Toy shops want a toy robot for children of three and over that plays by itself on the living-room floor. It is a bump-and-go, light-up robot: an armoured hero with a car-like chest and a pistol in each hand. Once switched on it drives about face first, and when it meets a wall or a chair leg it finds another way without help. It plays a tune and throws moving coloured light to both sides. Between runs the child poses its head and arms, and they must stay as set.

Small children hold whatever turns, pull at hands and drop things, and none of this may break the toy or free a small part. It runs indoors on hard, smooth floors. An adult changes the cells with a tool, and the fastener must stay with the toy. The toy safety standards apply (ISO 8124-1, IEC 62115).

| Need | Target or limit |
|---|---|
| Output | 100,000 a year |
| Cost ex works, without cells and pack | €4.00 |
| Size, arms down | at most 250 high, 150 wide, 150 mm deep |
| Mass with cells | at most 400 g |
| Supply | 4.5 V from household cells, at most 2.2 W |
| Play on one set of cells | at least 2 h |
| Speed | 0.15 to 0.30 m/s |
| Leaving a wall | within 3 s |
| Head | turns at least 40° each way; 1 N m at the end of its travel |
| Arms | rise at least 135° from hanging; 1.5 N m at either end |
| Pull on a hand, outward or backward | 67 N |
| Falls onto a hard floor | 0.9 m |

# The design

**What the brief loads hardest**

The drive has little to do: a toy of about 380 g weighs 3.7 N. The child sets the strength. A 67 N pull on a fist 68 mm from the shoulder is 4.6 N m, three times the hand load at the stops. The other hard case is anything that turns and gets held, because it must neither burn out the motor nor strip a gear.

**Finding another way with one motor**

Two motors, a contact switch and a reversing program would work. But the second motor, its gears and its driver all come out of €4.00, so I look for one motor that does everything.

The front wheels sit in a 40 mm turret that can turn endlessly. A vertical spindle through its centre drives the axle by a crown gear. While the wheels roll, the turret stands still. When they are held, the same torque swings it round, and the toy leaves in another direction.

A plain turret would stay at whatever heading it reached, and the toy would then run sideways. So its top is a heart-shaped cam with a notch for straight ahead, and a sprung roller sits in the notch.

- The spring has 7 coils of 0.6 mm wire at 7.4 mm mean diameter: 79,000 × 0.6⁴ / (8 × 7.4³ × 7) = 0.45 N/mm. Squeezed from 29 to 13.5 mm it gives 7 N, and 8.8 N at full lift.
- It presses on the middle of the lever, so the roller gets half. With 8 mm of lift over half a turn, the cam holds with 3.5 to 4.4 N × 8/π = 9 to 11 mN m.
- Bearing drag adds an estimated 5 mN m, so the turret swings at about 14 to 16.

One wheel is fast on the axle and the other runs free, so the turret can swing without scrubbing. The driven tyre stands 13 mm off the turret's axis and has a 10 mm radius. A push F therefore turns the turret with F × (13 + 10 × 12/19) = 19.3 F, and it swings at a push of about 0.7 to 0.8 N.

**Gears from 9,000 rpm to a walking pace**

A 130-size brushed motor gives about 0.8 mN m at 9,000 rpm on 4.5 V. The pairs 8:28, 10:30, 10:24 and 12:19 make 39.9:1. The wheels turn at 226 rpm, and π × 20 mm × 226/60 is 0.24 m/s.

At 60% efficiency the spindle gets 0.8 × 25.2 × 0.6 = 12 mN m. Swinging the turret takes 16 × 6.3/19.3 = 5 mN m of that. It then turns at up to 357/3.06 = 117 rpm, or half a turn in about 0.3 s.

Gears are module 0.5 in acetal. The train runs in greased moulded holes, because ball bearings would buy nothing at these loads. The turret bears on the gearbox through an acetal washer.

**Light that moves**

Lamps blinking in turn behind fixed windows would be simplest, but their light stays in place. The motor runs anyway, so three more spur stages turn a clear faceted dome on each hip at 9,000/100.8 = 89 rpm, round standing red, green and blue lamps. Convex lenslets behind all but the lowest ring of facets throw the light as spots.

A child will hold a dome. The dome gear therefore grips its shaft by three acetal fingers on a nylon hexagon, which should click over at about 17 mN m (to be tested). At the motor that is 17/(100.8 × 0.6) = 0.28 mN m, a third of its running torque. The dome gear's teeth see 17/8 = 2 N.

The domes are polycarbonate. They stand out as far as the arms, so they meet the floor in a fall, and polystyrene is too brittle for that and for a press fit.

**Shoulders for 67 N**

Each arm is two ABS halves, and the inner one carries a 14 mm stub trapped between the body shells. With its 8.55 mm bore the stub's section modulus is 232 mm³, so 4.6 N m gives 20 MPa. ABS yields near 40. Two ribs inside the upper arm lead the pull to the stub.

A lug reaching 16 mm from the axis meets a stop in each shell, for 150° of travel. The neck is built alike, with 45° each way.

Clicking detents would hold poses too, but only in steps. A small EPDM pad behind each stub gives friction instead, an estimated 40 N mm at a shoulder. A raised 21 g arm with its centre 45 mm out needs 9.

**Cells, floor and skirt**

At 2.1 W the cells give 0.47 A. AAA cells hold roughly 0.6 Ah at that current and last little over an hour. AA cells hold about 1.5 Ah, or three hours. Three AA cells lie crosswise behind the turret. Lengthwise they would take some 11 mm more depth and push the rear axle back.

The door hangs on two tabs and one M2.5 screw. The screw has a narrow neck and is meant to stay captive in the door's lip. Its steel nut is staked into the base, so it can't drop out while the door is off.

Legs and feet are relief on a skirt 16.4 mm above the floor. The turret's underside clears the floor by 3.1 mm, which suits hard floors and not rugs.

**Moulds, and colour without paint**

At 100,000 a year every plastic piece is injection moulded. Body and head split into front and rear halves, drawn front to back, with 1.3 mm walls and about 1° of draft on the armour. The torso stands 9 mm behind the hips, so the seam steps back at the waist.

Colour comes from separate pieces: yellow body, red head and arms, silver mask. Painting would add handling to every toy, and the cost aim rules it out. Short shafts are cut from wire, most of them headed, and the dome shaft is 2.5 mm hexagon bar. Motor, speaker, switch, contacts, gear pins and screws are bought.

**Wires that stay out of moving parts**

Nothing electrical enters the turret, head or arms. One main board carries the voice and flash chip, lamp drivers and two resettable fuses: 0.75 A for everything, and one for the motor that opens at 0.6 A, under its 0.8 A stall. Motor, lamps, speaker and supply plug in. Leads to the shells have slack, so a shell can be laid aside.

**Putting it together**

1. Turret, gears, clutch and motor go into the left gearbox half, and the right half closes it.
2. The base takes nut, contacts, switch, board, rear axle, gearbox, cam lever and domes. The chassis can then be run and tested bare.
3. The front shell lies on its face and takes head, arms and chassis. The belt lamp and speaker are plugged in, and the rear shell closes everything with six screws from behind.

The same six screws open it for repair.

**Check against the brief**

- Output: moulded and headed parts suit 100,000 a year.
- Cost: not costed. One motor, no sensor and no paint serve it, but pieces, bought parts and assembly time have to be priced before release.
- Size: met, 220 high, 134 wide, 130 mm deep with arms down.
- Mass: estimated at 309 g plus 69 g of cells, 378 g, without the wires and the small parts on the boards; to be weighed.
- Supply: 4.5 V met. Power is estimated at 1.35 W for the motor, 0.5 for seven LEDs and 0.25 for sound, 2.1 W; to be tested.
- Play time: about 3 h estimated; to be tested.
- Speed: 0.24 m/s by calculation, at 0.8 mN m and 4.5 V; not shown for other loads and voltages. Under about 0.4 mN m the motor would pass 11,400 rpm and the toy 0.30 m/s, and run-down cells slow it. The running torque has to be measured, and the speed on fresh and on worn cells; if either leaves the limits, the gear ratio must change.
- Leaving a wall: not met with the pistols raised forward, not surely met otherwise, and to be tested on clean and dusty floors. Glancing hits, beyond about 60° from square, may leave it sliding along the wall. I know no cheap cure with one motor and no sensor, so before release the buyer must say whether the toy may follow a wall until a corner turns it. Grip is the other thin margin. The axle's free end can rise in its slot, so the turret rests on the driven end, 8.9 mm off its axis, and the driven tyre carries (13 + 8.9)/26 = 84% of the front load. That load is roughly half the weight, 1.85 N, less the 0.8 × 24/71 = 0.27 N that a wall lifts off by pushing on the toes, 24 mm up. The tyre keeps 1.3 N, and needs a friction coefficient near 0.55 to start the swing and about 0.6 near the cam's tip. Dusty floors will show it; if the tyre slips there, the front needs ballast, for which at most 22 g are left under the mass limit. Pistols raised forward reach up to 33 mm past the toes. At shoulder height, 158 mm up, the wall then lifts off 0.7 × 158/71 = 1.6 N, most of the front load, and the tyre slips. Longer feet and shorter pistols would put the toes first on a wall met squarely, and the depth limit leaves 20 mm for it. On a slanting wall they aren't enough, because the muzzles stand some 28 mm further out than the toes. Even hanging, 3 mm behind the toes, a pistol touches first when the wall lies more than about 6° from square. At 79 mm up, that lifts off 0.7 × 79/71 = 0.8 N and leaves the tyre 0.84 × (1.85 - 0.8) = 0.9 N, so it needs a friction coefficient near 0.8 to start the swing and about 1 near the tip. So before release the length and width of the feet have to be worked out together with the length of the pistols, until the toes meet slanting walls first too. The model doesn't have this change yet.
- Travel: met, head 45° each way and arms 150°.
- Hand loads at the stops: to be tested. The arm's lug is sized for the larger load of the 67 N pull, and the head's lug sees about 11 MPa.
- 67 N pull: to be tested. The stub sees 20 MPa and the ribbed upper arm an estimated 25.
- Falls: to be tested, pistols and domes first.
- Held while running: a dome should slip at its clutch, to be tested. Wheels and turret held together stall the motor until its fuse opens. The spindle pinion's teeth then see 2.3 × 25.2 × 0.6 / 3 = 12 N, and they meet the axle's crown gear over only about 1 mm. The strength of both still has to be worked out; if it falls short, the pair needs larger teeth.
- Tune and moving light: to be judged on a toy with finished boards.
- Poses: to be tested. The friction is estimated at over four times what a raised arm needs.
- Changing cells: the door needs a screwdriver, and its lip has a 2 mm hole that holds back the screw's 2.5 mm thread. Whether the screw can be pulled or wound out of the lip is to be tested; if so, the lip needs a smaller hole or more thickness.
- Toy standards as a whole: to be tested.

design.py (build123d, millimetres) builds the pieces and their assembly, and ends with product, the parts list, where each made piece names the folder of its shop programs. Its other words: bodies: what moves as one, the first standing still; joins: how the copies of a body hold; joints: a tree, each at 0 in the pose drawn; stops: copies that meet at the end of a range; couples: gears, screws, belts and cables; followers: pushed along until they touch; rolls: how it runs on the floor; springs: their two ends; cables: drawn only; order: each copy with the way it comes from, and how far; show: about six seconds of the product at work; along: threaded on before the wire is fixed; limbs: a latch, tab or flap that bends as part of its piece; yearly: how many are made in a year; spec: the ratings, loads, sizes and flows of such a product; drives: what moves each axis. Part 1 of 3:

FILE: design.py
"""Flash Warrior, a bump-and-go light-up toy robot. It faces -y; its left hand is at +x."""
import functools
import math
from itertools import combinations

from build123d import *


# ---------------------------------------------------------------- general
WALL, SKIN = 1.5, 1.3  # of the chassis, and of body, head and arms
ENGRAVED = 0.35  # depth of seams and notches
EDGE = 1.0  # width of the bevel that breaks the edges of the armour
DRAFT, PIN_DRAFT = 1.0, 0.6
LEAN = math.tan(math.radians(PIN_DRAFT))
FRONT, REAR = -1, 1  # the way along y that a half shell faces
OUTER, INNER = 1, -1  # the halves of an arm
SIDES = LEFT, RIGHT = 1, -1
SCREW_D, SCREW_LONG, SCREW_SHORT = 2.3, 8, 6  # tapping screws
PILOT_D, CLEAR_D, WELL_D = 1.8, 2.6, 4.9
BOSS_D, SLEEVE_D, SPIGOT_D, SPIGOT_H, SEAT_H = 4.6, 7.4, 3.8, 1.5, 3  # a boss enters the sleeve of the other half
LEAD = 0.3  # chamfer that leads one piece into another
# A pad of 40 Shore A presses on each stub with 4 N: 45 N mm of friction at the neck, and 40 at a shoulder, where a raised arm weighs 9
FRICTION_PAD, SQUEEZED = (4, 3, 2), 1.55
PLAY = 0.12  # round a stub in its bore

# ---------------------------------------------------------------- body
HEM_Z = 16.4  # lower edge of the skirt
SPINE_Y = 9  # torso, neck and shoulders stand this far behind the hips
WAIST_Z = (100, 110)  # between these heights the seam steps back
DECK_Z, DECK_T = 153.5, 3.2
SHOULDER_Z, TORSO_X, PAD_X, PAD_R = 158, 39.5, 40.5, 10
DOME_Z = 58.5
PACK_Y = 48.8

# Armour blocks by the corners (x, y, z) of their facets, for the left side
SKIRT = [(55.3, 0, 14), (53.3, 0, 23.5), (43, 0, 32), (34, 0, 35.5)]  # its corners rise no higher than its middle, to leave the mould
HIPS = [(38.5, 0, 20), (38, 0, 84), (33, 0, 91.5)]
WAIST = [(34.5, 0, 82), (34.5, 0, WAIST_Z[0]), (34.5, SPINE_Y, WAIST_Z[1]), (34.5, SPINE_Y, 116)]
TORSO = [(TORSO_X - 0.5, SPINE_Y, 110.5), (TORSO_X - 0.5, SPINE_Y, DECK_Z)]
TOWER = [(TORSO_X, SPINE_Y, 110.2), (TORSO_X, SPINE_Y, 168.3), (26, SPINE_Y, 168.3), (18.5, SPINE_Y, 150), (28, SPINE_Y, 110.2)]
MIDDLE_BLOCKS = {
    FRONT: {
        "skirt": SKIRT + [(52.9, -31, 14), (50.7, -31, 22.8), (42, -36, 30.2), (34, -38, 33.5), (34, -45, 26), (37, -45.5, 14)],
        "shin guards": [(38.2, 0, 14), (37.8, 0, 50), (37.5, -30, 34), (34.8, -30, 52), (31.5, -40, 51), (34, -45, 33), (36, -44, 14)],
        "hips": HIPS + [(34, -17, 88), (34.5, -29, 72), (35, -32, 20)],
        "lap": [(11, -39.5, 74), (11, -41.5, 30), (11, -31, 83)],
        "between the feet": [(18, -44, 46), (18, -55, 36.5), (18, -61, 24), (18, -61.5, 14)],
        "waist": WAIST + [(31, -10, 115), (31, -12, 84), (20, -21, 115), (20, -23, 84)],
        "buckle": [(5, -41.6, 79), (9.5, -40.5, 83), (9.5, -37.2, 95), (6, -35.6, 100.8), (9, -22, 108), (13, -25, 98), (13, -33, 80)],
        "torso": TORSO + [(36, -14, 112), (36, -14, 150), (22, -14, DECK_Z - 0.5)],
    },
    REAR: {
        "skirt": SKIRT + [(51.4, 41, 14), (49.7, 39, 22.8), (42, 39.5, 30.2), (34, 41, 33.5), (40, 43, 14)],
        "hips": HIPS + [(32, 30.3, 90.8), (33, 36, 78), (34, 41.5, 60), (34, 43, 20)],
        "waist": WAIST + [(34.2, 13, 115), (34.2, 11, 84), (24, 25, 115), (24, 25, 84)],
        "between the heels": [(16, 54.3, 14), (16, 52, 37), (16, 41.8, 57)],
        "tail": [(7.6, 36.5, 90), (7.6, 44, 84), (7.6, 48.3, 75.3), (8, 47.5, 66), (4, 45, 57.5), (12, 33, 88), (14.5, 38, 62)],
        "torso": TORSO + [(36, 26, 112), (36, 26, DECK_Z - 0.5)],
        "pack": [(17, PACK_Y, 151.9), (20.3, PACK_Y, 140), (21.5, PACK_Y, 125.5), (21, PACK_Y, 112), (19, PACK_Y, 101.2),
                 (29.3, 36.5, 152.1), (31.2, 38.5, 131), (30.5, 37.6, 103), (31.3, 28, 104), (30.5, 28, 152.3)],
    },
}
PAIRED_BLOCKS = {
    FRONT: {
        "corner": [(51.6, -44, 14), (34, -46, 14), (47, -40.5, 25.6), (33, -43, 28.6), (52.2, -30, 14), (47.4, -31, 25.9)],
        "foot": [(7.5, -71, 14), (30.5, -71, 14), (9.8, -68.6, 30.7), (28.2, -68.6, 30.7), (5.5, -61.5, 41.3), (33, -61.5, 41.3), (6.5, -53, 46.6),
                 (32.5, -53, 46.6), (37.5, -58.5, 14), (37.5, -58, 33.5), (40, -47, 14), (1.5, -62.5, 14), (1.8, -59.5, 34)],
        "instep": [(9, -52.8, 49.7), (28.5, -52.8, 49.7), (9, -44, 54.3), (28, -44, 54.3), (4, -53.2, 40), (32, -53.2, 40), (4, -42, 50), (32.5, -41, 49)],
        "knee": [(6.8, -44.3, 46), (26.6, -44.3, 46), (6.8, -45.8, 68.8), (26.6, -45.8, 68.8), (6.8, -41, 78.2), (26.2, -41, 78.2), (9, -33, 81),
                 (32.5, -31.5, 79.5), (33.5, -36, 66), (33.5, -36, 46), (1.5, -38, 74), (1.5, -39, 46)],
        "thigh": [(13.8, -33.5, 76), (32.5, -32.5, 76), (13.8, -27.2, 92), (32.8, -25.8, 91.5), (8, -22, 92.8), (33.2, -16, 92.5), (8, -28, 76)],
        "tower": TOWER + [(39.3, 3.5, 168.1), (27.5, 3.5, 168.1), (38.8, -15.5, 155.6), (22.5, -18, 154), (38.5, -17, 146), (21, -19.5, 150), (38.8, -6, 111)],
        "flank": [(38.2, -15, 146), (38.4, -8, 113), (31, -27, 147.5), (36.3, -24, 120), (24, -20, 148), (28, -20, 113)],
    },
    REAR: {
        "wing": [(1.5, 53.3, 41.5), (42.3, 53.3, 41.5), (1.5, 53, 37), (44.3, 52.6, 37), (7, 43, 59), (33, 41, 61)],
        "heel": [(7, 58.3, 14), (27.7, 58.7, 14), (6.6, 57.8, 31.6), (26.6, 57.9, 31.8), (5, 50.5, 41), (29, 50.5, 41), (1.5, 53.5, 14), (37.5, 47, 14), (36, 46, 41)],
        "plate": [(12.5, 36.5, 79), (29.4, 36.5, 79), (10.8, 45.5, 64.6), (28.4, 45.5, 64.6), (10.9, 51.2, 49.3), (29.3, 51.2, 49.3), (31.5, 40, 62), (8, 39, 64)],
        "pack side": [(24, 46.5, 137), (24, 46.5, 112), (29.3, 40.3, 143), (30.2, 40, 109), (16, 46.5, 137), (16, 46.5, 112)],
        "tower": TOWER + [(38.6, 27.4, 167), (26.3, 27.4, 167), (20, 27.4, 152), (38.6, 27.4, 111.5), (28.5, 27.4, 111.5)],
    },
}
# Solid relief on the front, likewise
RELIEF = {
    "toe frame": [(9.5, -70.8, 18.6), (28.3, -70.8, 18.6), (10.6, -69.2, 29.8), (27.5, -69.2, 29.8)],
    "toe plate": [(10.5, -71, 20), (27, -71, 20), (11.5, -69.8, 28.9), (26.5, -69.8, 28.9)],
    "lower band": [(7.2, -60.9, 42.5), (31.6, -60.9, 42.5), (8, -54.6, 46.4), (31.2, -54.6, 46.4)],
    "upper band": [(10.4, -52, 50.8), (27.2, -52, 50.8), (10.4, -46.2, 53.8), (26.9, -46.2, 53.8)],
    "knee frame": [(7.7, -45.4, 70.3), (25.4, -45.4, 70.3), (7.7, -41.9, 77.1), (25.2, -41.9, 77.1)],
    "inner knee plate": [(8.8, -44.9, 71.9), (15.9, -44.9, 71.9), (8.8, -42.8, 76), (15.9, -42.8, 76)],
    "outer knee plate": [(17.1, -44.9, 71.9), (24.2, -44.9, 71.9), (17.1, -42.8, 76), (24.2, -42.8, 76)],
    "hip tab": [(25, -20.3, 95), (32, -14.5, 95), (25, -19, 101), (31.5, -13, 100.5)],
}
PANELS = {FRONT: [(10, -32.5, 150.7), (10, -25, 151.4)], REAR: [(5.8, 38.2, 89.1), (5.8, 44.4, 84.4), (5.8, 48, 77.1)]}  # on the bonnet and on the tail
SKIRT_BAR = [(54.6, 9, 18), (54.1, 9, 21.4), (53.2, 26, 18.3), (52.7, 26, 21.1), (50, 26, 18.3), (50, 26, 21.1)]
STUDS, STUD_D = {FRONT: [(18.7, -71.1, 24.3)], REAR: [(27, 53.8, 39.2), (19.3, PACK_Y + 0.5, 122.3)]}, 2.6
VENT_TOP, VENT_STEP, VENT_BARS = (-3, 164.8), (-3.1, -2.04), 4  # (y, z)
VENT_X, VENT_SPREAD = (28, 37.2), 0.65

# Chest: its side line (y, z) is turned about an upright axis and cut to its outline (x, z)
CHEST_AXIS_Y, CHEST_ROUND = 56, 3
CHEST_LINE = [(-37.5, 111.5), (-42, 114.5), (-40.2, 130), (-34.8, 149.6), (-18, 152.2)]
CHEST_OUTLINE = [(39.6, 108), (33.2, 156)]
GRILLE = [(0, 146), (29.5, 146.4), (29, 140.6), (0, 138)]
GRILLE_PITCH, GRILLE_CELLS, GRILLE_SPLIT, GRILLE_RIM = 4.3, 5, 143, (0.6, 1.6)
CHIN_X, CHIN_Z = 33, (114.8, 116.8)
BUMPER_Z, BUMPER_PITCH, BUMPER_X, BUMPER_BARS = 120.5, 3.1, 20.5, 3
HEADLAMP, HEADLAMP_D = (27.6, 123.5), 10
LENS_Z, LENS_D, LENS_H, BEZEL_D, BEZEL_Y = 89.4, 10.4, 5.6, 13.6, -40.2
LENS_Y, LENS_SOCKET = -35.5, 3.8  # the seat of its flange and the length of its socket
PACK_FRAME = [(0, 150.5), (14, 150.5), (17.6, 139), (19, 125), (17, 108.6), (9.3, 108.6), (7.4, 112.1), (0, 112.1)]
SPEAKER_Z, SOUND_RINGS, SOUND_HOLE_D = 130, (5.9, 11), 1.7
SPEAKER_D, SPEAKER_H, STRAP_X, STRAP_T, STRAP_PIP = 28, 5.2, 17.4, 1.3, 0.3

# The guard round each dome, and the groove that holds its flange
GUARD_R, GUARD_X, RING_R, RING_X, RING_TILT = 33.5, 40, 30, 45.3, 5
TREAD_ANGLES, TREAD_R = (-42, -14, 14, 42), 35
HIP_BALL, HIP_BALL_R = (25.5, 0, 89.5), 16.5
KNOB_Z, KNOB_R, KNOB_X = 22.7, 8, 57
HIP_WALL_X, GROOVE_X, GROOVE_R, MOUTH_R, WINDOW_R = 36.2, (37.7, 41.6), 28.7, 27, 11.5  # the flange has 1 mm all round
DOME_X, DOME_R = 39, 25.7
DOME_WALL, DOME_FLANGE_R, DOME_FLANGE_T = 1.2, 27.8, 1.2
LENSLET_R, LENSLET_T = 17.5, 1.9  # behind each facet: a focal length of 30 mm in PC
DOME_FACETS, DOME_LATITUDES, DOME_CENTRE, DOME_POLE = 18, (8.5, 25, 39.5, 51.5, 61, 68.5), 2, 25.3

# Screws (x, y of the seam, z) and the depth of their pilots
BODY_SCREWS = [((30.2, SPINE_Y, 160.2), 14), ((30, 0, 96), 10), ((48.8, 0, 23.6), 7)]
# The shells close over four tongues of the base: x of a tongue, and y of its pocket's mouth
TONGUES, TONGUE_W, TONGUE_L = {FRONT: (19, -64.2), REAR: (17, 52)}, 12, 4
LEDGE_X, LEDGE_Y = (40.4, 41.4), -22  # ribs by which the body rests on the base beside the turret

# ---------------------------------------------------------------- head (origin: neck axis, on the deck)
# Helmet and cheeks are turned about level axes: the height of each axis, and side lines (radius, depth from the seam)
HELMET_Z, CHEEKS_Z = 37.6, 26.5
HELMET = {FRONT: [(21.6, -4), (20.8, 14), (18, 25), (10, 32), (0, 32.8)], REAR: [(21.9, -4), (20.6, 3), (15.5, 13), (8, 18), (0, 18.3)]}
CHEEKS = {FRONT: [(19.6, -4), (18.6, 10), (15.5, 19), (8, 23), (0, 23.5)], REAR: [(19.9, -4), (18.6, 3.5), (14.5, 12), (7, 16.5), (0, 17)]}
SKULL_ROUNDS = (26, 13, 14)
NECK_R, COLLAR_R, COLLAR_H = 12.6, 14.6, 5.5
NECK_STUB_R, NECK_FLANGE_R, NECK_FLANGE_T = 8.5, 11.3, 2.5
NECK_RANGE, NECK_LUG_R, NECK_STOP_X = 45, 15, (11.6, 14)
CREST = {FRONT: [(0, 63.8), (-14, 62.2), (-25, 56), (-32, 47), (-35, 37.5)], REAR: [(0, 63.8), (8, 62.6), (15, 59), (20, 52)]}  # (y, z)
COMB = {FRONT: [(0, 66.4), (-14, 65.4), (-27.5, 61.8)], REAR: [(0, 66.4), (4, 66), (8, 64.8)]}
CREST_X, COMB_X = 9.3, 5.6
EAR = [(25.3, 0, 35.5), (25, 0, 22), (14, 0, 36.5), (14, 0, 17)]
HEAD_BLOCKS = {
    FRONT: {"ear": EAR + [(23, -7, 34), (22.8, -7, 21.5), (15, -8, 33)],
            "cheek": [(22.3, -10, 32.6), (20.3, -20.6, 30.6), (20, -19.5, 20), (22, -10, 20.3), (12, -20.6, 30), (12, -20, 20)]},
    REAR: {"ear": EAR + [(24.2, 12.4, 34.8), (24, 11.2, 24), (12, 20.5, 34.6), (11, 20.5, 24), (11, 15, 17), (5, 20.5, 34.6), (5, 20.5, 24), (5, 15, 17)],
           "fin": [(18.8, 0, 52.3), (9, 0, 58.8), (16.2, 21, 51.2), (3.5, 16.5, 53), (14.8, 18, 43.5), (19, 0, 43), (3.5, 16, 44)]},
}
TEMPLE_BAND = [(22.3, 0, 39), (22.3, 0, 33), (20.3, 10.5, 38.6), (20.3, 10.5, 33), (9, 19, 38.4), (9, 19, 33)]
NAPE = [(7.5, 23.2, 31.5), (7.3, 23, 23.4), (7.4, 19, 40), (10, 15, 16), (11.5, 18, 30)]
JAW = [(16, -22, 22), (9, -22, 12.8), (5.3, -22, 7.2), (11, -8, 7), (15, -3, 14), (16, -22, 30)]
CROWN_RIB, CROWN_STEPS = [(7, 59.3), (12.5, 56.8), (16, 53.6), (13, 51), (7, 55)], [(-3.5, 0), (-7, 0.5), (-10.5, 1)]  # (x, z); (y, drop)
HEAD_SCREWS = [((0, 0, 47), 20), ((0, 0, 10.4), 12)]
MASK_Y = -21  # the seat of the mask
MASK_OUTLINE = [(0, 35.4), (6, 37.6), (15, 39), (17.6, 33.8), (15.6, 27.6), (16.8, 24.6), (15.6, 19.6), (8.4, 13.8), (7.4, 9.2), (4.6, 6.6), (0, 6.6)]
MASK_SEAT = MASK_OUTLINE[:3] + [(22, 35.5), (22, 6.3), (0, 6.3)]  # the face is set back under the brow
BROW_H, BROW_PROUD = 2, 0.6
MASK_FACE = [(0, -32, 42), (7, -30.3, 42), (19, -23.3, 42), (0, -31.2, 22), (7, -29.5, 22), (19, -22.5, 22), (0, -28.4, 4), (10, -25.2, 4)]
MASK_PEG, PEG_D = (8, 25), 2.6
EYE = [(7.4, 35.9), (14, 37.2), (15.8, 33.6), (14, 28.8), (8, 28.6), (6, 32)]
MASK_RELIEF = [  # outline (x, z) and height
    ([(2.4, 35), (5.6, 35), (5.4, 31), (6, 26.5), (4.4, 25), (2.4, 29)], 0.4),
    ([(7.6, 24.6), (15, 23.8), (14.4, 20.6), (9.4, 16.6), (7.6, 19)], 0.8),
    ([(0.6, 19.8), (4.2, 19.8), (6.2, 14.8), (3.8, 8.2), (0.6, 8.2)], 1.1),
]
NOSE = [(1.3, 34.6), (1.3, 27), (3.8, 21.2)]

# ---------------------------------------------------------------- arms (origin: shoulder axis, on the seam; u forward, v up, h outward)
ARM_X, ARM_SPLAY, ARM_RANGE = 51, 3.5, 150
DRUM_R, DRUM_H, CAP_R, CAP_H, ARM_INNER = 14.3, 13.5, 10.6, 16, 9.4
STUB_R, STUB_BORE, STUB_COLLAR_R, STUB_TAPER = 7, 8.4, 9.5, 4
STUB_FLANGE_R, STUB_FLANGE_X, TOWER_X = 8.9, (34.3, 37.05), 37.2  # the flange lies behind the tower's inner face
SHOULDER_WALL, MUZZLE_WALL = 3, 2.6  # where a hand pulls an arm sideways or a fall hits the pistol
ARM_LUG_R, ARM_LUG_X, ARM_STOP_Z = 16, 36.9, {REAR: 4, FRONT: 1}  # the stops lie this far over the shoulder axis
ARM_WEBS, ARM_WEB_T, ARM_WEB_LINE = (-5.3, 7.5), 1.2, [(8, 0), (2, 3.4), (-26, 3.4), (-40, 0)]  # two ribs lead that pull from the screws to the stub: u; (v, h)
UPPER_ARM = [(9, 8), (13.5, -3), (14.5, -30), (9, -42), (-5, -47), (-11.5, -35), (-12.5, -12), (-11, 4)]
ELBOW_PAD, ELBOW_PAD_H = [(-13, -30), (-13, -37), (-7.5, -45.5), (1, -42), (1, -30)], 5.8
BACK_RIBS, BACK_RIB_H = [[(-13.3, -15), (-12.7, -28), (-10, -28), (-10, -15)], [(-13.8, -31), (-13.8, -37.3), (-8.7, -45.2), (-7, -41), (-10, -31)]], 2.4
BELLOWS_U, BELLOWS_R, BELLOWS_TOP, BELLOWS_PITCH, BELLOWS_RIBS = 1.5, 10.2, -13, 3.6, 5
ELBOW, FOREARM_ANGLE = (2.5, -33.5), -50
MUZZLE, GUN_ANGLE = (72, -83.5), -43
# Round limbs: how far their axis lies across the slanted line, their rows (half width, place), and how far the axis lies under the seam of each half
FOREARM = dict(across=-1, rows=[(5, -8), (11.8, -1), (12.4, 16), (11.2, 36.6)], sunk={OUTER: 0.8, INNER: 4.5})
FIST = dict(across=-13.5, rows=[(7, -56.5), (12.3, -47), (12.3, -37), (6, -30)], sunk={OUTER: 3.5, INNER: 6.5})
FOREARM_RIBS, FOREARM_RIB_START, FOREARM_RIB_PITCH = 5, 2.5, 5.8
FOREARM_RIB = [(0, 2.5), (0, -7.5), (-2.4, -11), (0.8, -11), (3.2, -7.5), (3.2, 2.5)]  # a chevron
FOREARM_PLATE = [(-3.5, -8), (-1, -11.6), (30, -11.6), (30, 5), (-1.5, 5), (0.5, -4)]
FINGER_GAPS, HAND_PLATE, HAND_PLATE_D = (-9, -14, -19), (-46.5, -13.5), 14
PISTOL_STUD, GUARD_STUD = (-27, -7.8), (17.5, 14.9)
# Blocks along a limb, as rows: from, to, low side, high side, height
FOREARM_BLOCKS = {
    "guard": [(2, 33, 3, 14.5, 0), (3, 32.6, 4, 14, 4), (5, 32.2, 5, 11, 7.8)],
    "cuff": [(31, 37.5, -14.5, 12.5, 0), (31.3, 37.2, -12.5, 10.8, 5.5), (31.6, 36.9, -7, 5, 9)],
}
GUN_BLOCKS = {
    "butt": [(-44, -34.5, -30, -15, 0), (-43.6, -34.9, -29.5, -15.5, 3.4)],
    "slide": [(-50, -31, -5, 7.4, 0), (-48, -31.3, -4.7, 6.9, 4.5)],
    "frame": [(-38, -20, -11, 3, 0), (-37.5, -22, -10.3, 2.5, 4.1)],
    "barrel": [(-38, 0, -8.3, 6.4, 0), (-37.7, -0.3, -7.6, 5.8, 3.6)],
}
FLUTES = [(-23, -2, -5.8, -2.8), (-30, -2, -0.6, 2.2)]
NOTCHES, NOTCH_PITCH = 8, 3.4
ARM_SCREWS = [(1.5, -20), (14.5, -50), (32, -66)]

# ---------------------------------------------------------------- chassis
BASE_Z = 17
BASE_TOP = BASE_Z + WALL
BASE_OUTLINE = [(0, -59.4), (3.5, -59.4), (3.5, -61.2), (8.7, -68.4), (29.3, -68.4), (35.8, -57.6), (37.5, -49.4), (37.6, -42.2), (47.8, -40.4), (48.3, -31), (50.9, -14.4),
                (52, 0), (50.5, 17), (47.7, 38.6), (35.4, 40.6), (35.4, 46.2), (26.5, 56.6), (7.6, 56.3), (4.4, 53.4), (3.9, 51.9), (0, 51.9)]
CELL_D, CELL_L, CELL_PITCH, CELL_Z, BAY_Y = 14.3, 50.3, 15, 13.8, 17.2  # IEC R6 (AA) cells
BAY_X, BAY_HALF, BAY_BOTTOM, BAY_ROOF = 27.9, 22.5, 4.5, 21.3
BAY_TOP = BAY_ROOF + WALL
CONTACT_T, CONTACT_W, CONTACT_H, TAG_W, TAG_L = 0.4, 11, 12, 2.5, 8  # slide-in contacts for AA cells
CONTACT_X, CONTACT_TOP = BAY_X - CONTACT_T, CELL_Z + CONTACT_H / 2
PIP_X = CONTACT_X - 0.6
LIP_X, LIP_W = 26.2, 1  # the lips of the contacts' slots also keep a reversed cell off its pip
DOOR_SCREW, DOOR_TAB_W, DOOR_TAB_T, DOOR_EAR_R, DOOR_LEDGE = (35, BAY_Y), 5, 1.15, 4.2, 0.85
CAPTIVE_D, CAPTIVE_L, CAPTIVE_HEAD, CAPTIVE_NECK, CAPTIVE_LIP = 2.5, 8, (5, 2.1), (1.8, 5), 2  # M2.5 with an ISO 7045 head
NUT_AF, NUT_H, NUT_Z, NUT_BOSS_D = 5, 2, 11.3, 8  # ISO 4032 M2.5
STAKE_D, STAKE_H, STAKE_HOLE_D = 6, 1.5, 3.6  # the hot punch, and the ring that it leaves over the nut
REAR_AXLE_Y, REAR_WHEEL_R, REAR_WHEEL_X, REAR_WHEEL_W, CARRIER_Y = 43, 7, 29.9, 5.6, 46.3
SWITCH_AT, SWITCH_HOLES, SWITCH_TRAVEL, SWITCH_Z = (-33, -17), 15, 3, 23
BOARD_AT, BOARD_SIZE, BOARD_T, BOARD_HOLE_X, BOARD_HOLE_D = (0, 37, 29.8), (54, 24), 1.6, 23, 2.7
BOARD_CORNER, VOLTS = 1.5, 4.5
LAMP_X, LAMP_R, LAMP_T, LAMP_HOLE_D, LAMP_SCREW = 32.5, 14, 1, 7.2, 10

# ---------------------------------------------------------------- drive
MODULE, BACKLASH, SHIFT = 0.5, 0.06, 0.3
MOTOR_TEETH, FIRST_TEETH, PINION_TEETH, WHEEL_TEETH, SPINDLE_TEETH, LAST_TEETH, AXLE_TEETH, DOME_TEETH = 8, 28, 10, 30, 24, 12, 19, 32
CROWN_ADDENDUM = {MOTOR_TEETH: 0.28, PINION_TEETH: 0.28, LAST_TEETH: 0.34}  # by the teeth of the pinion
SHAFT_D, RUNNING_D, GEAR_BORE, SPINDLE_BORE, PIN_HOLE, PRESSED_D = 2, 2.2, 2.15, 2.12, 2.06, 1.95  # what is pressed on sits on a straight knurl
CAP = 0.8  # closes the bore of what is pressed on, and stops it on the end of its shaft
TURRET_Y, TURRET_R, TURRET_Z, TURRET_WALL, COLLAR_D = -28, 20, (4.8, 22.2), 1.3, 6
TURRET_SCREW_Y, TURRET_SEAT_Z, COVER_T, AXLE_RIB_X, AXLE_LIFT = 13, 6.2, 1.7, (8, 9.8), 0.5
# The left rib stands between the hubs of crown gear and drive wheel, which meet: the crown backs 0.03 out of mesh at most
AXLE_HUB_D, AXLE_NECK_D, AXLE_HUB_X = 5.2, 3.6, (AXLE_RIB_X[0] - 0.03, AXLE_RIB_X[1] + 0.1)
WHEEL_R, RIM_R, WHEEL_W, WHEEL_X = 10, 8, 5, 10.5
TYRE_STRETCH = 0.2
# The cam's tip lies straight behind, so the wheels keep pulling until they point away from the wall.
CAM_R, CAM_LIFT, CAM_RISE, CAM_TOP = 15, 8, 180, 24.2  # the path of the roller's centre, and the angle from notch to tip
ROLLER_R, ROLLER_Z, WASHER_R, WASHER_T = 4, (22.5, 26.4), 10.2, 0.8
LEVER_L, LEVER_W, LEVER_Z, LEVER_HUB, LEVER_PIN_L = 32, 6, (26.55, 29.05), 6, 10
SPRING_D, SPRING_WIRE, SPRING_COILS, SPRING_FREE, SPRING_L, SPRING_Y = 8, 0.6, 7, 29, 13.5, -62.2  # 7 to 9 N, and half of that at the roller
SPINDLE_Z, SPINDLE_L, SPINDLE_PINION_H = 12.5, 20, 4.2
AXLE_L, HEAD_D, HEAD_H = 2 * (WHEEL_X + WHEEL_W) + 0.2 - CAP, 3.6, 0.8
REAR_SOCKET = 5.3
REAR_AXLE_L = 2 * REAR_WHEEL_X + REAR_SOCKET + REAR_WHEEL_W + 0.2
PINION_H, GEAR_H, HUB_H, CROWN_T = 3.3, 1.8, 2.3, 1.2
GEAR_X = 8  # inner face of the first two spur wheels
PIN_L, PIN_END = 16, 15.2
# Three fingers of the dome gear grip a hexagon, and click over its corners at 17 N mm: a held dome doesn't stall the motor, and a tooth sees 2 N
CLUTCH_AF, CLUTCH_X, FINGERS, FINGER_W, FINGER_T, FINGER_GRIP, WEB_T = 6.4, (-6.8, -5.2), 3, 4, 1.45, 0.04, 1.3
JOURNAL_D, JOURNAL_L, JOURNAL_X = 4.8, 3.1, {LEFT: 11.2, RIGHT: -10.2}  # dome gear and clutch wheel run in the gearbox's walls
DOME_SHAFT_AF, DOME_SHAFT_L, STEM_D, STEM_X = 2.5, 78, 5, 30.4  # the stem of each dome runs in the mouth of its tube
STEM_GRIP, PIVOT_HOLE = 0.015, 1.97  # light press fits: PC and ABS crack under more, and neither fit has to hold a torque
TUBE_D, TUBE_END, TUBE_BORE = 8.6, LAMP_X + LAMP_T + 0.6, 3.6
MOTOR_L, MOTOR_W, MOTOR_FLATS, MOTOR_SHAFT, MOTOR_GAP = 25, 20, 15, 9.5, 5  # 130-size can
MOTOR_BOSS_D, MOTOR_TAG = (6.15, 10), (4.4, 22.5, 10)  # a solder tag stands on the flat of the end cap: across, behind the face, and over the axis
CASE_X = {LEFT: 16.5, RIGHT: 12.2}
CASE_FLOOR = (CAM_TOP + WASHER_T, 26.75)
COLLAR_TOP = CASE_FLOOR[1] + 0.2
CASE_OUTLINE = [(-38.5, CASE_FLOOR[1] - WALL), (-17, CASE_FLOOR[1] - WALL), (-10, 32.3), (20.9, 32.3), (20.9, 50.75), (10.8, 50.75), (10.8, 63), (4, 69.5),
                (-15.5, 69.5), (-27, 56), (-38.5, 42)]
CASE_SCREWS, CASE_EAR_D = [(-10.5, 28.1), (13.4, 59.5), (-23.2, 64.4)], 6.2
FOOT_X, FOOT_Z, FOOT_T = 25, 25.6, 2


def pitch_r(teeth):
    return teeth * MODULE / 2


def polar(centre, distance, angle):
    return (centre[0] + distance * math.cos(math.radians(angle)), centre[1] + distance * math.sin(math.radians(angle)))


def bearing(a, b):
    return math.degrees(math.atan2(b[1] - a[1], b[0] - a[0]))


# Axes of the gears (y, z): the crown gear on the motor drives the spindle by one compound gear, and the domes by two
STAGE = pitch_r(PINION_TEETH + WHEEL_TEETH)
DOME_STAGE = pitch_r(PINION_TEETH + DOME_TEETH)
SECOND_AT = (TURRET_Y, 35.1)
FIRST_AT = polar(SECOND_AT, STAGE, 40)
THIRD_AT = polar(FIRST_AT, STAGE, 70)
DOME_AT = (0, DOME_Z)
REACH = math.dist(THIRD_AT, DOME_AT)
FOURTH_AT = polar(THIRD_AT, STAGE, bearing(THIRD_AT, DOME_AT) + math.degrees(math.acos((STAGE**2 + REACH**2 - DOME_STAGE**2) / (2 * STAGE * REACH))))
GEAR_AXES = [SECOND_AT, FIRST_AT, THIRD_AT, FOURTH_AT]
FOURTH_X = GEAR_X - 0.3 - GEAR_H
DOME_GEAR_X = (FOURTH_X - PINION_H + 0.3, FOURTH_X - 0.3)
MOTOR_Y = FIRST_AT[0] + MOTOR_GAP + MOTOR_SHAFT
SPINDLE_RATIO = FIRST_TEETH / MOTOR_TEETH * WHEEL_TEETH / PINION_TEETH * SPINDLE_TEETH / PINION_TEETH
AXLE_RATIO = AXLE_TEETH / LAST_TEETH  # 39.9 to 1 in all: 226 rpm at the wheels, 0.24 m/s; the domes make 89 rpm
MOTOR_RPM, MOTOR_TORQUE, STALL_TORQUE, EFFICIENCY = 9000, 0.0008, 0.0023, 0.6  # N m, on fresh cells, behind the fuses
# The cam's lever stands square to its roller's path at half lift, and the spring presses on its middle
ROLLER_AT = (0, TURRET_Y - CAM_R)
PIVOT_AT = (-math.sqrt(LEVER_L**2 - (CAM_LIFT / 2) ** 2), ROLLER_AT[1] - CAM_LIFT / 2)
SPRING_X, SPRING_Z = PIVOT_AT[0] / 2, sum(LEVER_Z) / 2
PIVOT_PIN_Z, ROLLER_PIN_Z = LEVER_Z[1] + 0.2, ROLLER_Z[0] + HEAD_H + 0.2  # under their heads


# ================================================================ ways of drawing
def both(points):
    """Points of the left side, with their twins on the right."""
    return list(points) + [(-p[0], *p[1:]) for p in points if p[0]]


def symmetric(half):
    """A closed outline from its half at +x."""
    return list(half) + [(-x, v) for x, v in reversed(half) if x]


def dot(a, b):
    return sum(p * q for p, q in zip(a, b))


@functools.cache
def facets(corners, pull, root):
    """Planes (normal, distance) of a block whose facets join the corners, and whose sides run back with draft to its root."""
    pull, rise = Vector(pull), math.sin(math.radians(DRAFT))
    middle = sum(map(Vector, corners), Vector()) / len(corners)
    with BuildPart() as hull:
        ConvexPolyhedron([*corners, middle + pull * (root - 5 - middle.dot(pull))])
    faces = hull.faces().sort_by(SortBy.AREA, reverse=True)
    seen = [f for f in faces if f.normal_at().dot(pull) > 0.6 * rise]
    normals = [f.normal_at() for f in seen]
    rim = [e for f in seen for e in f.edges()]
    for edge in sorted((e for e in rim if rim.count(e) == 1), key=lambda e: -e.length):
        along = edge % 0
        across = pull - along * along.dot(pull)
        if across.length > 4 * rise:
            lean, out = rise / across.length, along.cross(pull).normalized()
            out *= math.copysign(1, out.dot(edge @ 0 - middle))
            normals.append(across.normalized() * lean + out * math.sqrt(1 - lean * lean))
    kept = []
    for n in normals:
        twin = Vector(-n.X, n.Y, n.Z)
        if all(n.get_angle(k) > 5 or (k - twin).length < 1e-6 < (k - n).length for k in kept):
            kept.append(n)
    return [(tuple(n), max(dot(n, c) for c in corners)) for n in kept]


def trimmed(planes):
    """The corners of each plane, as the others trim it."""
    out = []
    for normal, distance in planes:
        plane = Plane(Vector(normal) * distance, z_dir=normal)
        ring = [tuple(plane.origin + plane.x_dir * u + plane.y_dir * v) for u in (-500, 500) for v in (u, -u)]
        for n, d in planes:
            if n is not normal:
                ends, ring = [(p, dot(n, p) - d) for p in ring], []
                for (p, s), (q, t) in zip(ends, ends[1:] + ends[:1]):
                    ring += [p] * (s <= 0)
                    if s * t < 0:
                        ring.append(tuple(a + (b - a) * s / (s - t) for a, b in zip(p, q)))
        out.append([p for p, q in zip(ring, ring[1:] + ring[:1]) if math.dist(p, q) > 1e-6])
    return out


def block(corners, pull, root, wall=0, edge=EDGE):
    """A faceted block with bevelled edges, drawn along pull from the level root; with wall, the room inside it."""
    planes = [(n, d - wall) for n, d in facets(tuple(corners), pull, root)] + [(tuple(-v for v in pull), -root)]
    if edge and not wall:
        for ((n, _), one), ((m, _), other) in combinations(zip(planes[:-1], trimmed(planes)), 2):
            shared = [p for p in one if any(math.dist(p, q) < 1e-5 for q in other)]
            angle = Vector(n).get_angle(Vector(m))
            if len(shared) == 2 and angle > 24 and math.dist(*shared) > 2 * edge:
                bevel = tuple((Vector(n) + Vector(m)).normalized())
                planes.append((bevel, dot(bevel, shared[0]) - edge / 2 * math.tan(math.radians(min(angle, 100) / 2))))
    return Solid(Shell([Face(Wire.make_polygon(ring)) for ring in trimmed(planes) if len(ring) > 2]))


def winding(points):
    """1 for a polygon that runs anticlockwise, else -1."""
    return int(math.copysign(1, sum(p[0] * q[1] - p[1] * q[0] for p, q in zip(points, points[1:] + points[:1]))))


def inset(points, by):
    """A polygon with every side moved inward."""
    turn, out = winding(points), []
    for a, b, c in zip(points[-1:] + points[:-1], points, points[1:] + points[:1]):
        n, m = (Vector(p[1] - q[1], q[0] - p[0]).normalized() * turn for p, q in ((a, b), (b, c)))
        out.append(tuple(Vector(b) + (n + m) * (by / (1 + n.dot(m))))[:2])
    return out


def outline(points, radius=0):
    """A sketch of a polygon, its corners rounded."""
    with BuildSketch() as sketch:
        Polygon(*points[::winding(points)], align=None)
        if radius:
            fillet(sketch.vertices(), radius)
    return sketch.sketch


def prism(points, plane, depth, taper=DRAFT, radius=0):
    """A polygon drawn out from a plane, with draft."""
    with BuildPart() as part:
        with BuildSketch(plane):
            add(outline(points, radius))
        extrude(amount=depth, taper=taper)
    return part.part


def facing(y, way):
    """The plane at y whose normal is the pull of that half; on it, u runs along x or against it, and v is z."""
    return Plane((0, y, 0), x_dir=(-way, 0, 0), z_dir=(0, way, 0))


def turned(profile, at=(0, 0, 0), axis=(0, 0, 1), radius=0, start=None):
    """A profile of (radius, height) turned about an axis, starting toward start."""
    with BuildPart() as part:
        with BuildSketch(Plane.XZ) as sketch:
            Polygon(*profile, align=None)
            if radius:
                fillet(sketch.vertices().filter_by(lambda v: v.X > 0.01), radius)
        revolve(axis=Axis.Z)
    return Plane(at, x_dir=start or Vector(axis).cross(Vector(0.3, 0.5, 0.8)), z_dir=axis).location * part.part


def post(d, at, axis, length, lean=LEAN):
    """A round post or hole that is d across at its tip and widens along the axis."""
    return turned([(0, 0), (d / 2, 0), (d / 2 + length * lean, length), (0, length)], at, axis)


def pair(*shapes):
    """Shapes of the left side, and their mirror images."""
    return [s for shape in shapes for s in (shape, shape.mirror(Plane.YZ))]


def less(shape, *tools):
    return shape.cut(*tools)


def common(shape, *tools):
    return Compound(shape.intersect(Compound(list(tools))).solids())


def slab(x, y, z):
    """A box between limits."""
    return Solid.make_box(abs(x[1] - x[0]), abs(y[1] - y[0]), abs(z[1] - z[0]), Plane((min(x), min(y), min(z))))


def wedge(x0, x1, y, way, z, reach=40):
    """A wall from x0 to x1 on the seam at y, which thins along the pull of that half."""
    plan = [(x + grow * LEAN * depth, y + way * depth) for x, grow, depth in ((x0, 1, -3), (x0, 1, reach), (x1, -1, reach), (x1, -1, -3))]
    return prism(plan, Plane.XY.offset(z[0]), z[1] - z[0], 0)


def drum(r, x0, x1, y, z, way):
    """Half a disc about x, its faces drafted along the pull of that half."""
    disc = turned([(0, x0 - 1), (r, x0 - 1), (r, x1 + 1), (0, x1 + 1)], (0, y, z), (1, 0, 0), start=(0, -way, 0))
    return common(disc, wedge(x0, x1, y, way, (z - r - 1, z + r + 1), r + 1))


def rectangle(u0, u1, v0, v1):
    return [(u0, v0), (u1, v0), (u1, v1), (u0, v1)]


def rib(x, z, y, way, length=45):
    """A rib between limits in x and z, which begins at y and thickens along the pull of that half."""
    return prism(rectangle(*sorted(-way * v for v in x), *z), facing(y, way), length, -PIN_DRAFT)


def raised(corners, way, sink=1.6):
    """Relief on the armour: a facet through the corners, rooted in the wall under it."""
    sunk = [(x, y - way * sink, z - sink) for x, y, z in corners]
    return block(corners + sunk, (0, way, 0), min(way * y for _, y, _ in corners) - 4, edge=0)


def boss(at, axis):
    return post(BOSS_D, at, axis, 45)


def spigot(at, axis):
    r = SPIGOT_D / 2
    return turned([(0, -SPIGOT_H), (r - LEAD, -SPIGOT_H), (r, LEAD - SPIGOT_H), (r, 0.5), (0, 0.5)], at, axis)


def pilot(at, axis, depth):
    """The hole for a tapping screw that goes in along the axis, with a lead-in."""
    r = PILOT_D / 2 + 0.04
    return turned([(0, -0.2), (r + 0.35, -0.2), (r, 0.3), (r - depth * LEAN, depth), (0, depth)], at, axis)


def sleeve(at, axis):
    return post(SLEEVE_D, Vector(at) - Vector(axis) * 2, axis, 47)


def well(at, axis, length=45):
    """Through a sleeve: the socket for the spigot, the screw's hole and the well for its head."""
    socket, hole, head = SPIGOT_D / 2 + 0.1, CLEAR_D / 2, WELL_D / 2
    return turned([(0, -3), (socket + LEAD, -3), (socket + LEAD, 0), (socket, LEAD), (socket, SPIGOT_H), (hole, SPIGOT_H), (hole, SEAT_H), (head, SEAT_H),
                   (head + length * LEAN, length), (0, length)], at, axis)


# ================================================================ body shells
def chest(wall=0):
    """The car front. A negative wall gives the surface that relief stands out to."""
    line = [(CHEST_AXIS_Y - y, z) for y, z in CHEST_LINE]
    line = inset(line + [(30, line[-1][1] + 0.8), (30, line[0][1] - 1.1)], wall)
    with BuildPart() as bow:
        with BuildSketch(Plane.XZ) as side:
            with BuildLine():
                Polyline(*line[3:], *line[:2])
                ThreePointArc(*line[1:4])
            make_face()
            fillet([side.vertices().sort_by_distance((*line[k], 0))[0] for k in (1, 3)], CHEST_ROUND - wall)
        revolve(axis=Axis.Z, revolution_arc=120)
    with BuildPart() as part:
        add(Pos(0, CHEST_AXIS_Y, 0) * Rot(0, 0, -150) * bow.part)
        add(prism(inset(symmetric(CHEST_OUTLINE), wall), facing(SPINE_Y + 1 + wall, FRONT), 60, 1.3), mode=Mode.INTERSECT)
        if not wall:
            fillet(part.edges().filter_by(lambda e: abs(e.center().X) > 28 and e.center().Y < -3 and abs((e % 0.5).X) < 0.8), 2.2)
    return part.part


def hip_round(way, wall=0):
    """The wheel-like guard round the left dome, the ball above it and the knob below."""
    ball = Plane(HIP_BALL, x_dir=(-1, 0, 0), z_dir=(0, way, 0)).location * Solid.make_sphere(HIP_BALL_R - wall, angle1=-12)
    r, lift = KNOB_R - 1.6 * wall, 0.6 * wall  # the knob's hollow lies high, and leaves it a floor at the hem
    knob = turned([(0, 40 + wall), (r, 40 + wall), (r, KNOB_X - 0.7 - wall), (1.2, KNOB_X - wall), (0, KNOB_X - wall)],
                  (0, 0, KNOB_Z + lift), (1, 0, 0), 2.4 - wall, (0, -way, 0))
    return [drum(GUARD_R - wall, 25 + wall, GUARD_X - wall, 0, DOME_Z, way), ball, knob]


def hip_ring(way):
    """The raised ring, which stands out further at its foot, and the treads of the guard."""
    face = Pos(RING_X, 0, DOME_Z) * Rot(0, -RING_TILT, 0) * wedge(-20, 0, 0, way, (-40, 40))
    treads = []
    for angle in TREAD_ANGLES:
        rim = [(x, *polar(DOME_AT, r, 90 - way * (90 - angle + turn))) for x, r in ((34.5, TREAD_R), (38.6, TREAD_R - 0.3)) for turn in (-10, 10)]
        treads.append(block(rim, (0, way, 0), min(abs(y) for _, y, _ in rim) - 4, edge=0))
    return [common(drum(RING_R, 35.5, 60, 0, DOME_Z, way), face), *treads]


@functools.cache
def body_form(way, wall=0):
    """One half of the body as a solid; with wall, the room in it."""
    pull, root = (0, way, 0), -4 - SPINE_Y * (way == FRONT) - wall
    blocks = [block(both(corners), pull, root, wall) for corners in MIDDLE_BLOCKS[way].values()]
    left = [block(corners, pull, root, wall) for corners in PAIRED_BLOCKS[way].values()] + hip_round(way, wall)
    if not wall:
        blocks.append(raised(both(PANELS[way]), way))
        blocks += [post(BEZEL_D, (0, BEZEL_Y, LENS_Z), (0, REAR, 0), LENS_Y - BEZEL_Y - 0.3, 0.2)] if way == FRONT else []
        left += [raised(corners, way) for corners in RELIEF.values()] + vent_bars() if way == FRONT else [block(SKIRT_BAR, pull, 2, edge=0)]
        left += [*hip_ring(way), drum(PAD_R, TORSO_X - 1.2, PAD_X, SPINE_Y, SHOULDER_Z, way)]
    with BuildPart() as form:
        add(blocks + pair(*left) + ([chest(wall)] if way == FRONT else []))
    return form.part


def hip_walls(way):
    """What stays solid round the groove of each dome."""
    reach = GROOVE_R + 1.2
    return pair(less(rib((30, 50), (DOME_Z - reach, DOME_Z + reach), -way * 14, way, 90), wedge(20, HIP_WALL_X, 0, way, (0, 120), 80)))


def seam_side(way):
    """All that lies on that side of the body's seam, above the hem."""
    line = [(0, HEM_Z), (0, WAIST_Z[0]), (SPINE_Y, WAIST_Z[1]), (SPINE_Y, 200), (way * 100, 200), (way * 100, HEM_Z + 100 * LEAN)]
    return prism(line, Plane.YZ.offset(-90), 180, 0)


def pad_seats():
    """Where the friction pads lie in the rear shell, behind the neck and each shoulder: z runs toward the stub, y along it."""
    neck = Plane((0, SPINE_Y + NECK_STUB_R + SQUEEZED, DECK_Z - DECK_T / 2), x_dir=(1, 0, 0), z_dir=(0, FRONT, 0))
    return [neck] + [Plane((side * (TOWER_X + PAD_X) / 2, SPINE_Y + STUB_R + SQUEEZED, SHOULDER_Z), x_dir=(0, 0, 1), z_dir=(0, FRONT, 0)) for side in SIDES]


def body_bores(way):
    """Half bores for the neck, the shoulders and the domes; in the rear shell, a notch for each friction pad."""
    bearing_bore = lambda r, a, b: [(0, a - 0.5), (r + LEAD, a - 0.5), (r + LEAD, a), (r, a + LEAD), (r, b - LEAD), (r + LEAD, b), (r + LEAD, b + 1), (0, b + 1)]
    neck = turned(bearing_bore(NECK_STUB_R + PLAY, -DECK_T, 0), (0, SPINE_Y, DECK_Z), start=(0, -way, 0))
    shoulder = turned(bearing_bore(STUB_R + PLAY, TOWER_X, PAD_X), (0, SPINE_Y, SHOULDER_Z), (1, 0, 0), start=(0, -way, 0))
    dome = [drum(WINDOW_R, 33, GROOVE_X[0] + 1, 0, DOME_Z, way), drum(GROOVE_R, *GROOVE_X, 0, DOME_Z, way), drum(MOUTH_R, GROOVE_X[1] - 1.2, 60, 0, DOME_Z, way)]
    half, reach = FRICTION_PAD[0] / 2 + 0.4, FRICTION_PAD[1] / 2 + 0.45
    notches = [prism(rectangle(-half, half, -reach, reach), seat, 4, -DRAFT) for seat in pad_seats() if way == REAR]
    return [neck, *pair(shoulder, *dome), *notches]


def base_pocket(way):
    """A box inside the left toe or heel, open toward the seam, for a tongue of the base."""
    (x, y), half = TONGUES[way], TONGUE_W / 2 + 0.15
    mouth = rectangle(-way * x - half, -way * x + half, BASE_TOP - 0.15, BASE_TOP + WALL + 0.05)
    box = rib((x - half - SKIN, x + half + SKIN), (HEM_Z - 1, BASE_TOP + WALL + SKIN), y, way, 12)
    return less(box, prism(mouth, facing(y, way), 12, PIN_DRAFT), prism(inset(mouth, -LEAD), facing(y, way), 2 * LEAD, 45))


def shoulder_wall(way):
    """The side of the tower is thicker round the arm's stub, and a shelf under the lug's sweep stiffens its edge at the seam."""
    low, y = SHOULDER_Z - ARM_LUG_R - 0.8, SPINE_Y - way * 2
    patch = less(rib((30, 50), (low, SHOULDER_Z + ARM_LUG_R), y, way, 40), wedge(20, TOWER_X, SPINE_Y, way, (120, 190), 45))
    return [patch, rib((TOWER_X - 8, 50), (low - 0.9, low + 0.1), y, way, 50)]


def arm_stop(way):
    """What the left arm's lug meets: in the rear shell when it hangs, in the front shell when it is raised. It reaches up to the tower's roof."""
    under = lambda x: SHOULDER_Z + ARM_STOP_Z[way] + 0.05 + (x - ARM_LUG_X) * math.tan(math.radians(STUB_TAPER))
    x0, x1, top = STUB_FLANGE_X[0] - (1.5 if way == REAR else 0.2), TORSO_X, SHOULDER_Z + ARM_LUG_R
    section = [(-way * x, z) for x, z in ((x0, under(x0)), (x1, under(x1)), (x1, top), (x0, top))]
    return prism(section, facing(SPINE_Y + way * STUB_FLANGE_R, way), 20, -PIN_DRAFT)


def body_shell(way, inside, added, holes):
    """A hollow half of the body. Both halves have bearings for neck and arms, a stop for each arm, and pockets for the base."""
    deck = rib((-NECK_LUG_R, NECK_LUG_R), (DECK_Z - DECK_T, DECK_Z + 2), SPINE_Y - way * 2, way, 60)
    with BuildPart() as shell:
        add(body_form(way))
        add(less(body_form(way, SKIN), deck, *pair(base_pocket(way), *shoulder_wall(way), arm_stop(way)), *hip_walls(way), *inside), mode=Mode.SUBTRACT)
        add(seam_side(way), mode=Mode.INTERSECT)
        add(pair(*(post(STUD_D, at, (0, -way, 0), 1.4) for at in STUDS[way])) + added)
        add(body_bores(way) + holes, mode=Mode.SUBTRACT)
    return shell.part


def chest_relief():
    """Grille cells in their rim, bumper bars, chin and headlamps."""
    ahead, top = facing(-25, FRONT), GRILLE[0][1]
    low = lambda x: GRILLE[3][1] + (GRILLE[2][1] - GRILLE[3][1]) * x / GRILLE[2][0]
    cells = [[(GRILLE_CELLS * GRILLE_PITCH + 0.6, low(GRILLE_CELLS * GRILLE_PITCH)), GRILLE[2], GRILLE[1], (GRILLE_CELLS * GRILLE_PITCH + 0.6, top)]]
    for k in range(GRILLE_CELLS):
        x0, x1 = k * GRILLE_PITCH + 0.5, (k + 1) * GRILLE_PITCH - 0.5
        cells += [[(x0, low(x0)), (x1, low(x1)), (x1, GRILLE_SPLIT - 0.5), (x0, GRILLE_SPLIT - 0.5)], rectangle(x0, x1, GRILLE_SPLIT + 0.5, top)]
    bars = [rectangle(-BUMPER_X + 0.7 * k, BUMPER_X - 0.7 * k, BUMPER_Z + k * BUMPER_PITCH, BUMPER_Z + (k + 1) * BUMPER_PITCH - 1) for k in range(BUMPER_BARS)]
    r = HEADLAMP_D / 2
    lamp_at = (HEADLAMP[0], -25, HEADLAMP[1])
    lamp = [turned(rectangle(r - 1.3, r, 0, 20), lamp_at, (0, -1, 0)), turned(rectangle(0, r - 2.6, 0, 20), lamp_at, (0, -1, 0))]
    inner, outer = (prism(inset([GRILLE[3], GRILLE[2], GRILLE[1], *((-x, z) for x, z in GRILLE[1:3])], -by), ahead, 20, 0) for by in GRILLE_RIM)
    stamps = pair(*(prism(cell, ahead, 20, 0) for cell in cells), *lamp) + [prism(bar, ahead, 20, 0) for bar in [*bars, rectangle(-CHIN_X, CHIN_X, *CHIN_Z)]]
    stamps.append(less(outer, inner))
    return less(common(chest(-0.9), *stamps), chest(0.5)).solids()


def vent_bars():
    bars = []
    for k in range(VENT_BARS):
        ends = [(VENT_TOP[0] + t * VENT_STEP[0], VENT_TOP[1] + t * VENT_STEP[1]) for t in (k, k + 0.62)]
        bars.append(raised([(x, y, z) for x in (VENT_X[0] - k * VENT_SPREAD, VENT_X[1] - k * 0.1) for y, z in ends], FRONT))
    return bars


def lens_hole():
    return post(LENS_D + 0.15, (0, LENS_Y + 1, LENS_Z), (0, FRONT, 0), 9)

def make_front_shell():
    ahead, screws = (0, FRONT, 0), [(Vector(at), depth) for left, depth in BODY_SCREWS for at in both([left])]
    lens_seat, back = post(LENS_D + 2.8, (0, LENS_Y, LENS_Z), ahead, 8), Vector(0, SPIGOT_H, 0)
    plan = [(x + grow * LEAN * depth, LEDGE_Y - depth) for x, grow, depth in ((LEDGE_X[0], -1, 0), (LEDGE_X[0], -1, 25), (LEDGE_X[1], 1, 25), (LEDGE_X[1], 1, 0))]
    ledge = prism(plan, Plane.XY.offset(BASE_TOP), 15, 0)
    return body_shell(FRONT, inside=[lens_seat, *pair(ledge), *(boss(at + back, ahead) for at, _ in screws)],
                      added=[*(spigot(at, ahead) for at, _ in screws), *chest_relief()],
                      holes=[lens_hole(), *(pilot(at + back, ahead, depth) for at, depth in screws)])


def make_rear_shell():
    back, screws = (0, REAR, 0), both([at for at, _ in BODY_SCREWS])
    inner = PACK_Y - SKIN
    seat = turned(rectangle(SPEAKER_D / 2 + 0.2, SPEAKER_D / 2 + 1.4, -2.5, 1), (0, inner, SPEAKER_Z), back)
    strap_bosses = [(side * STRAP_X, inner - SPEAKER_H, SPEAKER_Z) for side in SIDES]
    neck_stop = rib((NECK_STOP_X[0] + 0.1, NECK_STOP_X[1]), (DECK_Z - DECK_T - NECK_FLANGE_T - 0.4, DECK_Z), SPINE_Y + 3, REAR)
    with BuildPart() as engraving:
        with BuildSketch(facing(PACK_Y + 1, REAR)):
            add(outline(symmetric(PACK_FRAME), 1.5))
            add(outline(inset(symmetric(PACK_FRAME), 1.2), 0.8), mode=Mode.SUBTRACT)
        extrude(amount=-1 - ENGRAVED)
        with BuildSketch(facing(PACK_Y + 1, REAR)):
            with Locations((0, SPEAKER_Z)):
                Circle(SOUND_HOLE_D / 2)
                for r in SOUND_RINGS:
                    with PolarLocations(r, 8):
                        Circle(SOUND_HOLE_D / 2)
        extrude(amount=-SKIN - 1.5)
    wing_core = common(block(PAIRED_BLOCKS[REAR]["wing"], back, 5, SKIN - 0.2), wedge(GROOVE_X[0] + 0.03, GROOVE_X[1] - 0.03, 0, REAR, (30, 44), 50))
    return body_shell(REAR, inside=[seat, *pair(neck_stop), *(boss(at, back) for at in strap_bosses), *(sleeve(at, back) for at in screws)], added=[],
                      holes=[*(well(at, back) for at in screws), *(pilot(at, back, SPEAKER_H) for at in strap_bosses), *engraving.solids(), *pair(wing_core)])


# ================================================================ head
def skull(way, wall=0):
    """Helmet and cheeks of one half of the head."""
    domes = []
    for z, line in ((HELMET_Z, HELMET[way]), (CHEEKS_Z, CHEEKS[way])):
        side = inset([(-r, h) for r, h in reversed(line[:-1])] + line[:-1], wall)[len(line) - 1:]
        with BuildPart() as dome:
            with BuildSketch(Plane.XZ) as sketch:
                Polygon((0, -4 - wall), (side[0][0], -4 - wall), *side[1:], (0, line[-1][1] - wall), align=None)
                for point, radius in zip(side[1:], SKULL_ROUNDS):
                    fillet(sketch.vertices().sort_by_distance((*point, 0))[0], radius - wall)
            revolve(axis=Axis.Z)
        domes.append(Plane((0, 0, z), x_dir=(0, 0, 1 if z == CHEEKS_Z else -1), z_dir=(0, way, 0)).location * dome.part)
    return domes


def ridge(line, way, half, nose, wall=0):
    """A crest along the top of the helmet: its side line drawn across, narrowing toward its end."""
    (y_end, z_end), back, foot = line[-1], -way * (1 + wall), 34 + wall
    top = [(back, line[0][1] - wall + 0.03)] + [(y - wall * y / abs(y_end) * (1 if way == FRONT else 1.1), z - wall * (z - 34) / 29) for y, z in line[1:]]
    heel = [(top[-1][0] + way * 0.4, min(top[-1][1] - 1, 54 if z_end > 60 else 40)), (top[-1][0] - way * 9, foot + 0.5)]
    with BuildPart() as part:
        with BuildSketch(Plane.YZ):
            with BuildLine():
                Spline(top)
                Polyline(top[-1], *heel, (back, foot), top[0])
            make_face()
        extrude(amount=half + 1, both=True)
        plan = [(half - wall, back - way), (half - wall - 0.9, y_end * 0.6), (nose - wall, y_end + way * 2)]
        add(prism(symmetric(plan), Plane.XY.offset(30), 45, 0), mode=Mode.INTERSECT)
    return part.part


def neck(way, wall=0):
    """Neck, collar, and the flanged stub that the body halves trap."""
    under = -DECK_T - 0.4
    foot = under - NECK_FLANGE_T
    profile = [(0, foot - 0.2), (NECK_FLANGE_R, foot + 0.1), (NECK_FLANGE_R, under - 0.1), (NECK_STUB_R, under), (NECK_STUB_R, 0.1), (COLLAR_R, 0.4),
               (COLLAR_R, COLLAR_H - 1), (NECK_R, COLLAR_H), (NECK_R, 15), (0, 15.5)]
    if wall:
        profile = [(0, foot - 0.4), (NECK_STUB_R - wall, foot - 0.2), (NECK_STUB_R - wall, 0.3 + wall), (NECK_R - wall, 0.6 + wall), (NECK_R - wall, 15), (0, 15.5)]
    return turned(profile, start=(0, -way, 0))


def mask_outline(wall=0, y=MASK_Y, points=MASK_OUTLINE):
    """The mask's outline, drawn forward from y."""
    return prism(inset(symmetric(points), wall), facing(y, FRONT), 20, DRAFT if wall >= 0 else -DRAFT)


def brow():
    """A ridge on the helmet, along the top of the mask's seat."""
    line = [(1, MASK_SEAT[0][1] + 0.4), *MASK_SEAT[1:3], (MASK_SEAT[3][0] + 1, MASK_SEAT[3][1] - 0.5)]
    band = [(x, z + BROW_H) for x, z in line] + [(x, z - 0.5) for x, z in reversed(line)]
    return common(skull(FRONT, -BROW_PROUD)[0], prism(band, facing(2, FRONT), 40, 0.5))


@functools.cache
def head_form(way, wall=0):
    """One half of the head as a solid; with wall, the room in it."""
    pull, root = (0, way, 0), -3 - wall
    left = [block(corners, pull, root, wall, 0.6) for corners in HEAD_BLOCKS[way].values()]
    middle = [ridge(CREST[way], way, CREST_X, 1.8 if way == FRONT else 7.6, wall), block(both(JAW if way == FRONT else NAPE), pull, root, wall, 0.6)]
    if way == FRONT or not wall:
        middle.append(ridge(COMB[way], way, COMB_X, 4.3, wall))
    if not wall:
        left += [block([(x, y, z - drop) for x, z in CROWN_RIB], pull, root, edge=0) for y, drop in CROWN_STEPS if way == FRONT]
        left.append(brow() if way == FRONT else block(TEMPLE_BAND, pull, root, edge=0))
    with BuildPart() as form:
        add([*skull(way, wall), neck(way, wall), *middle, *pair(*left)])
        if way == FRONT:
            add(mask_outline(-0.15 - wall, MASK_Y + wall, MASK_SEAT), mode=Mode.SUBTRACT)
    return form.part


def peg_holes():
    return [post(PEG_D + 0.1, (x, MASK_Y - 1, z), (0, 1, 0), SKIN + 2, 0) for x, z in both([MASK_PEG])]
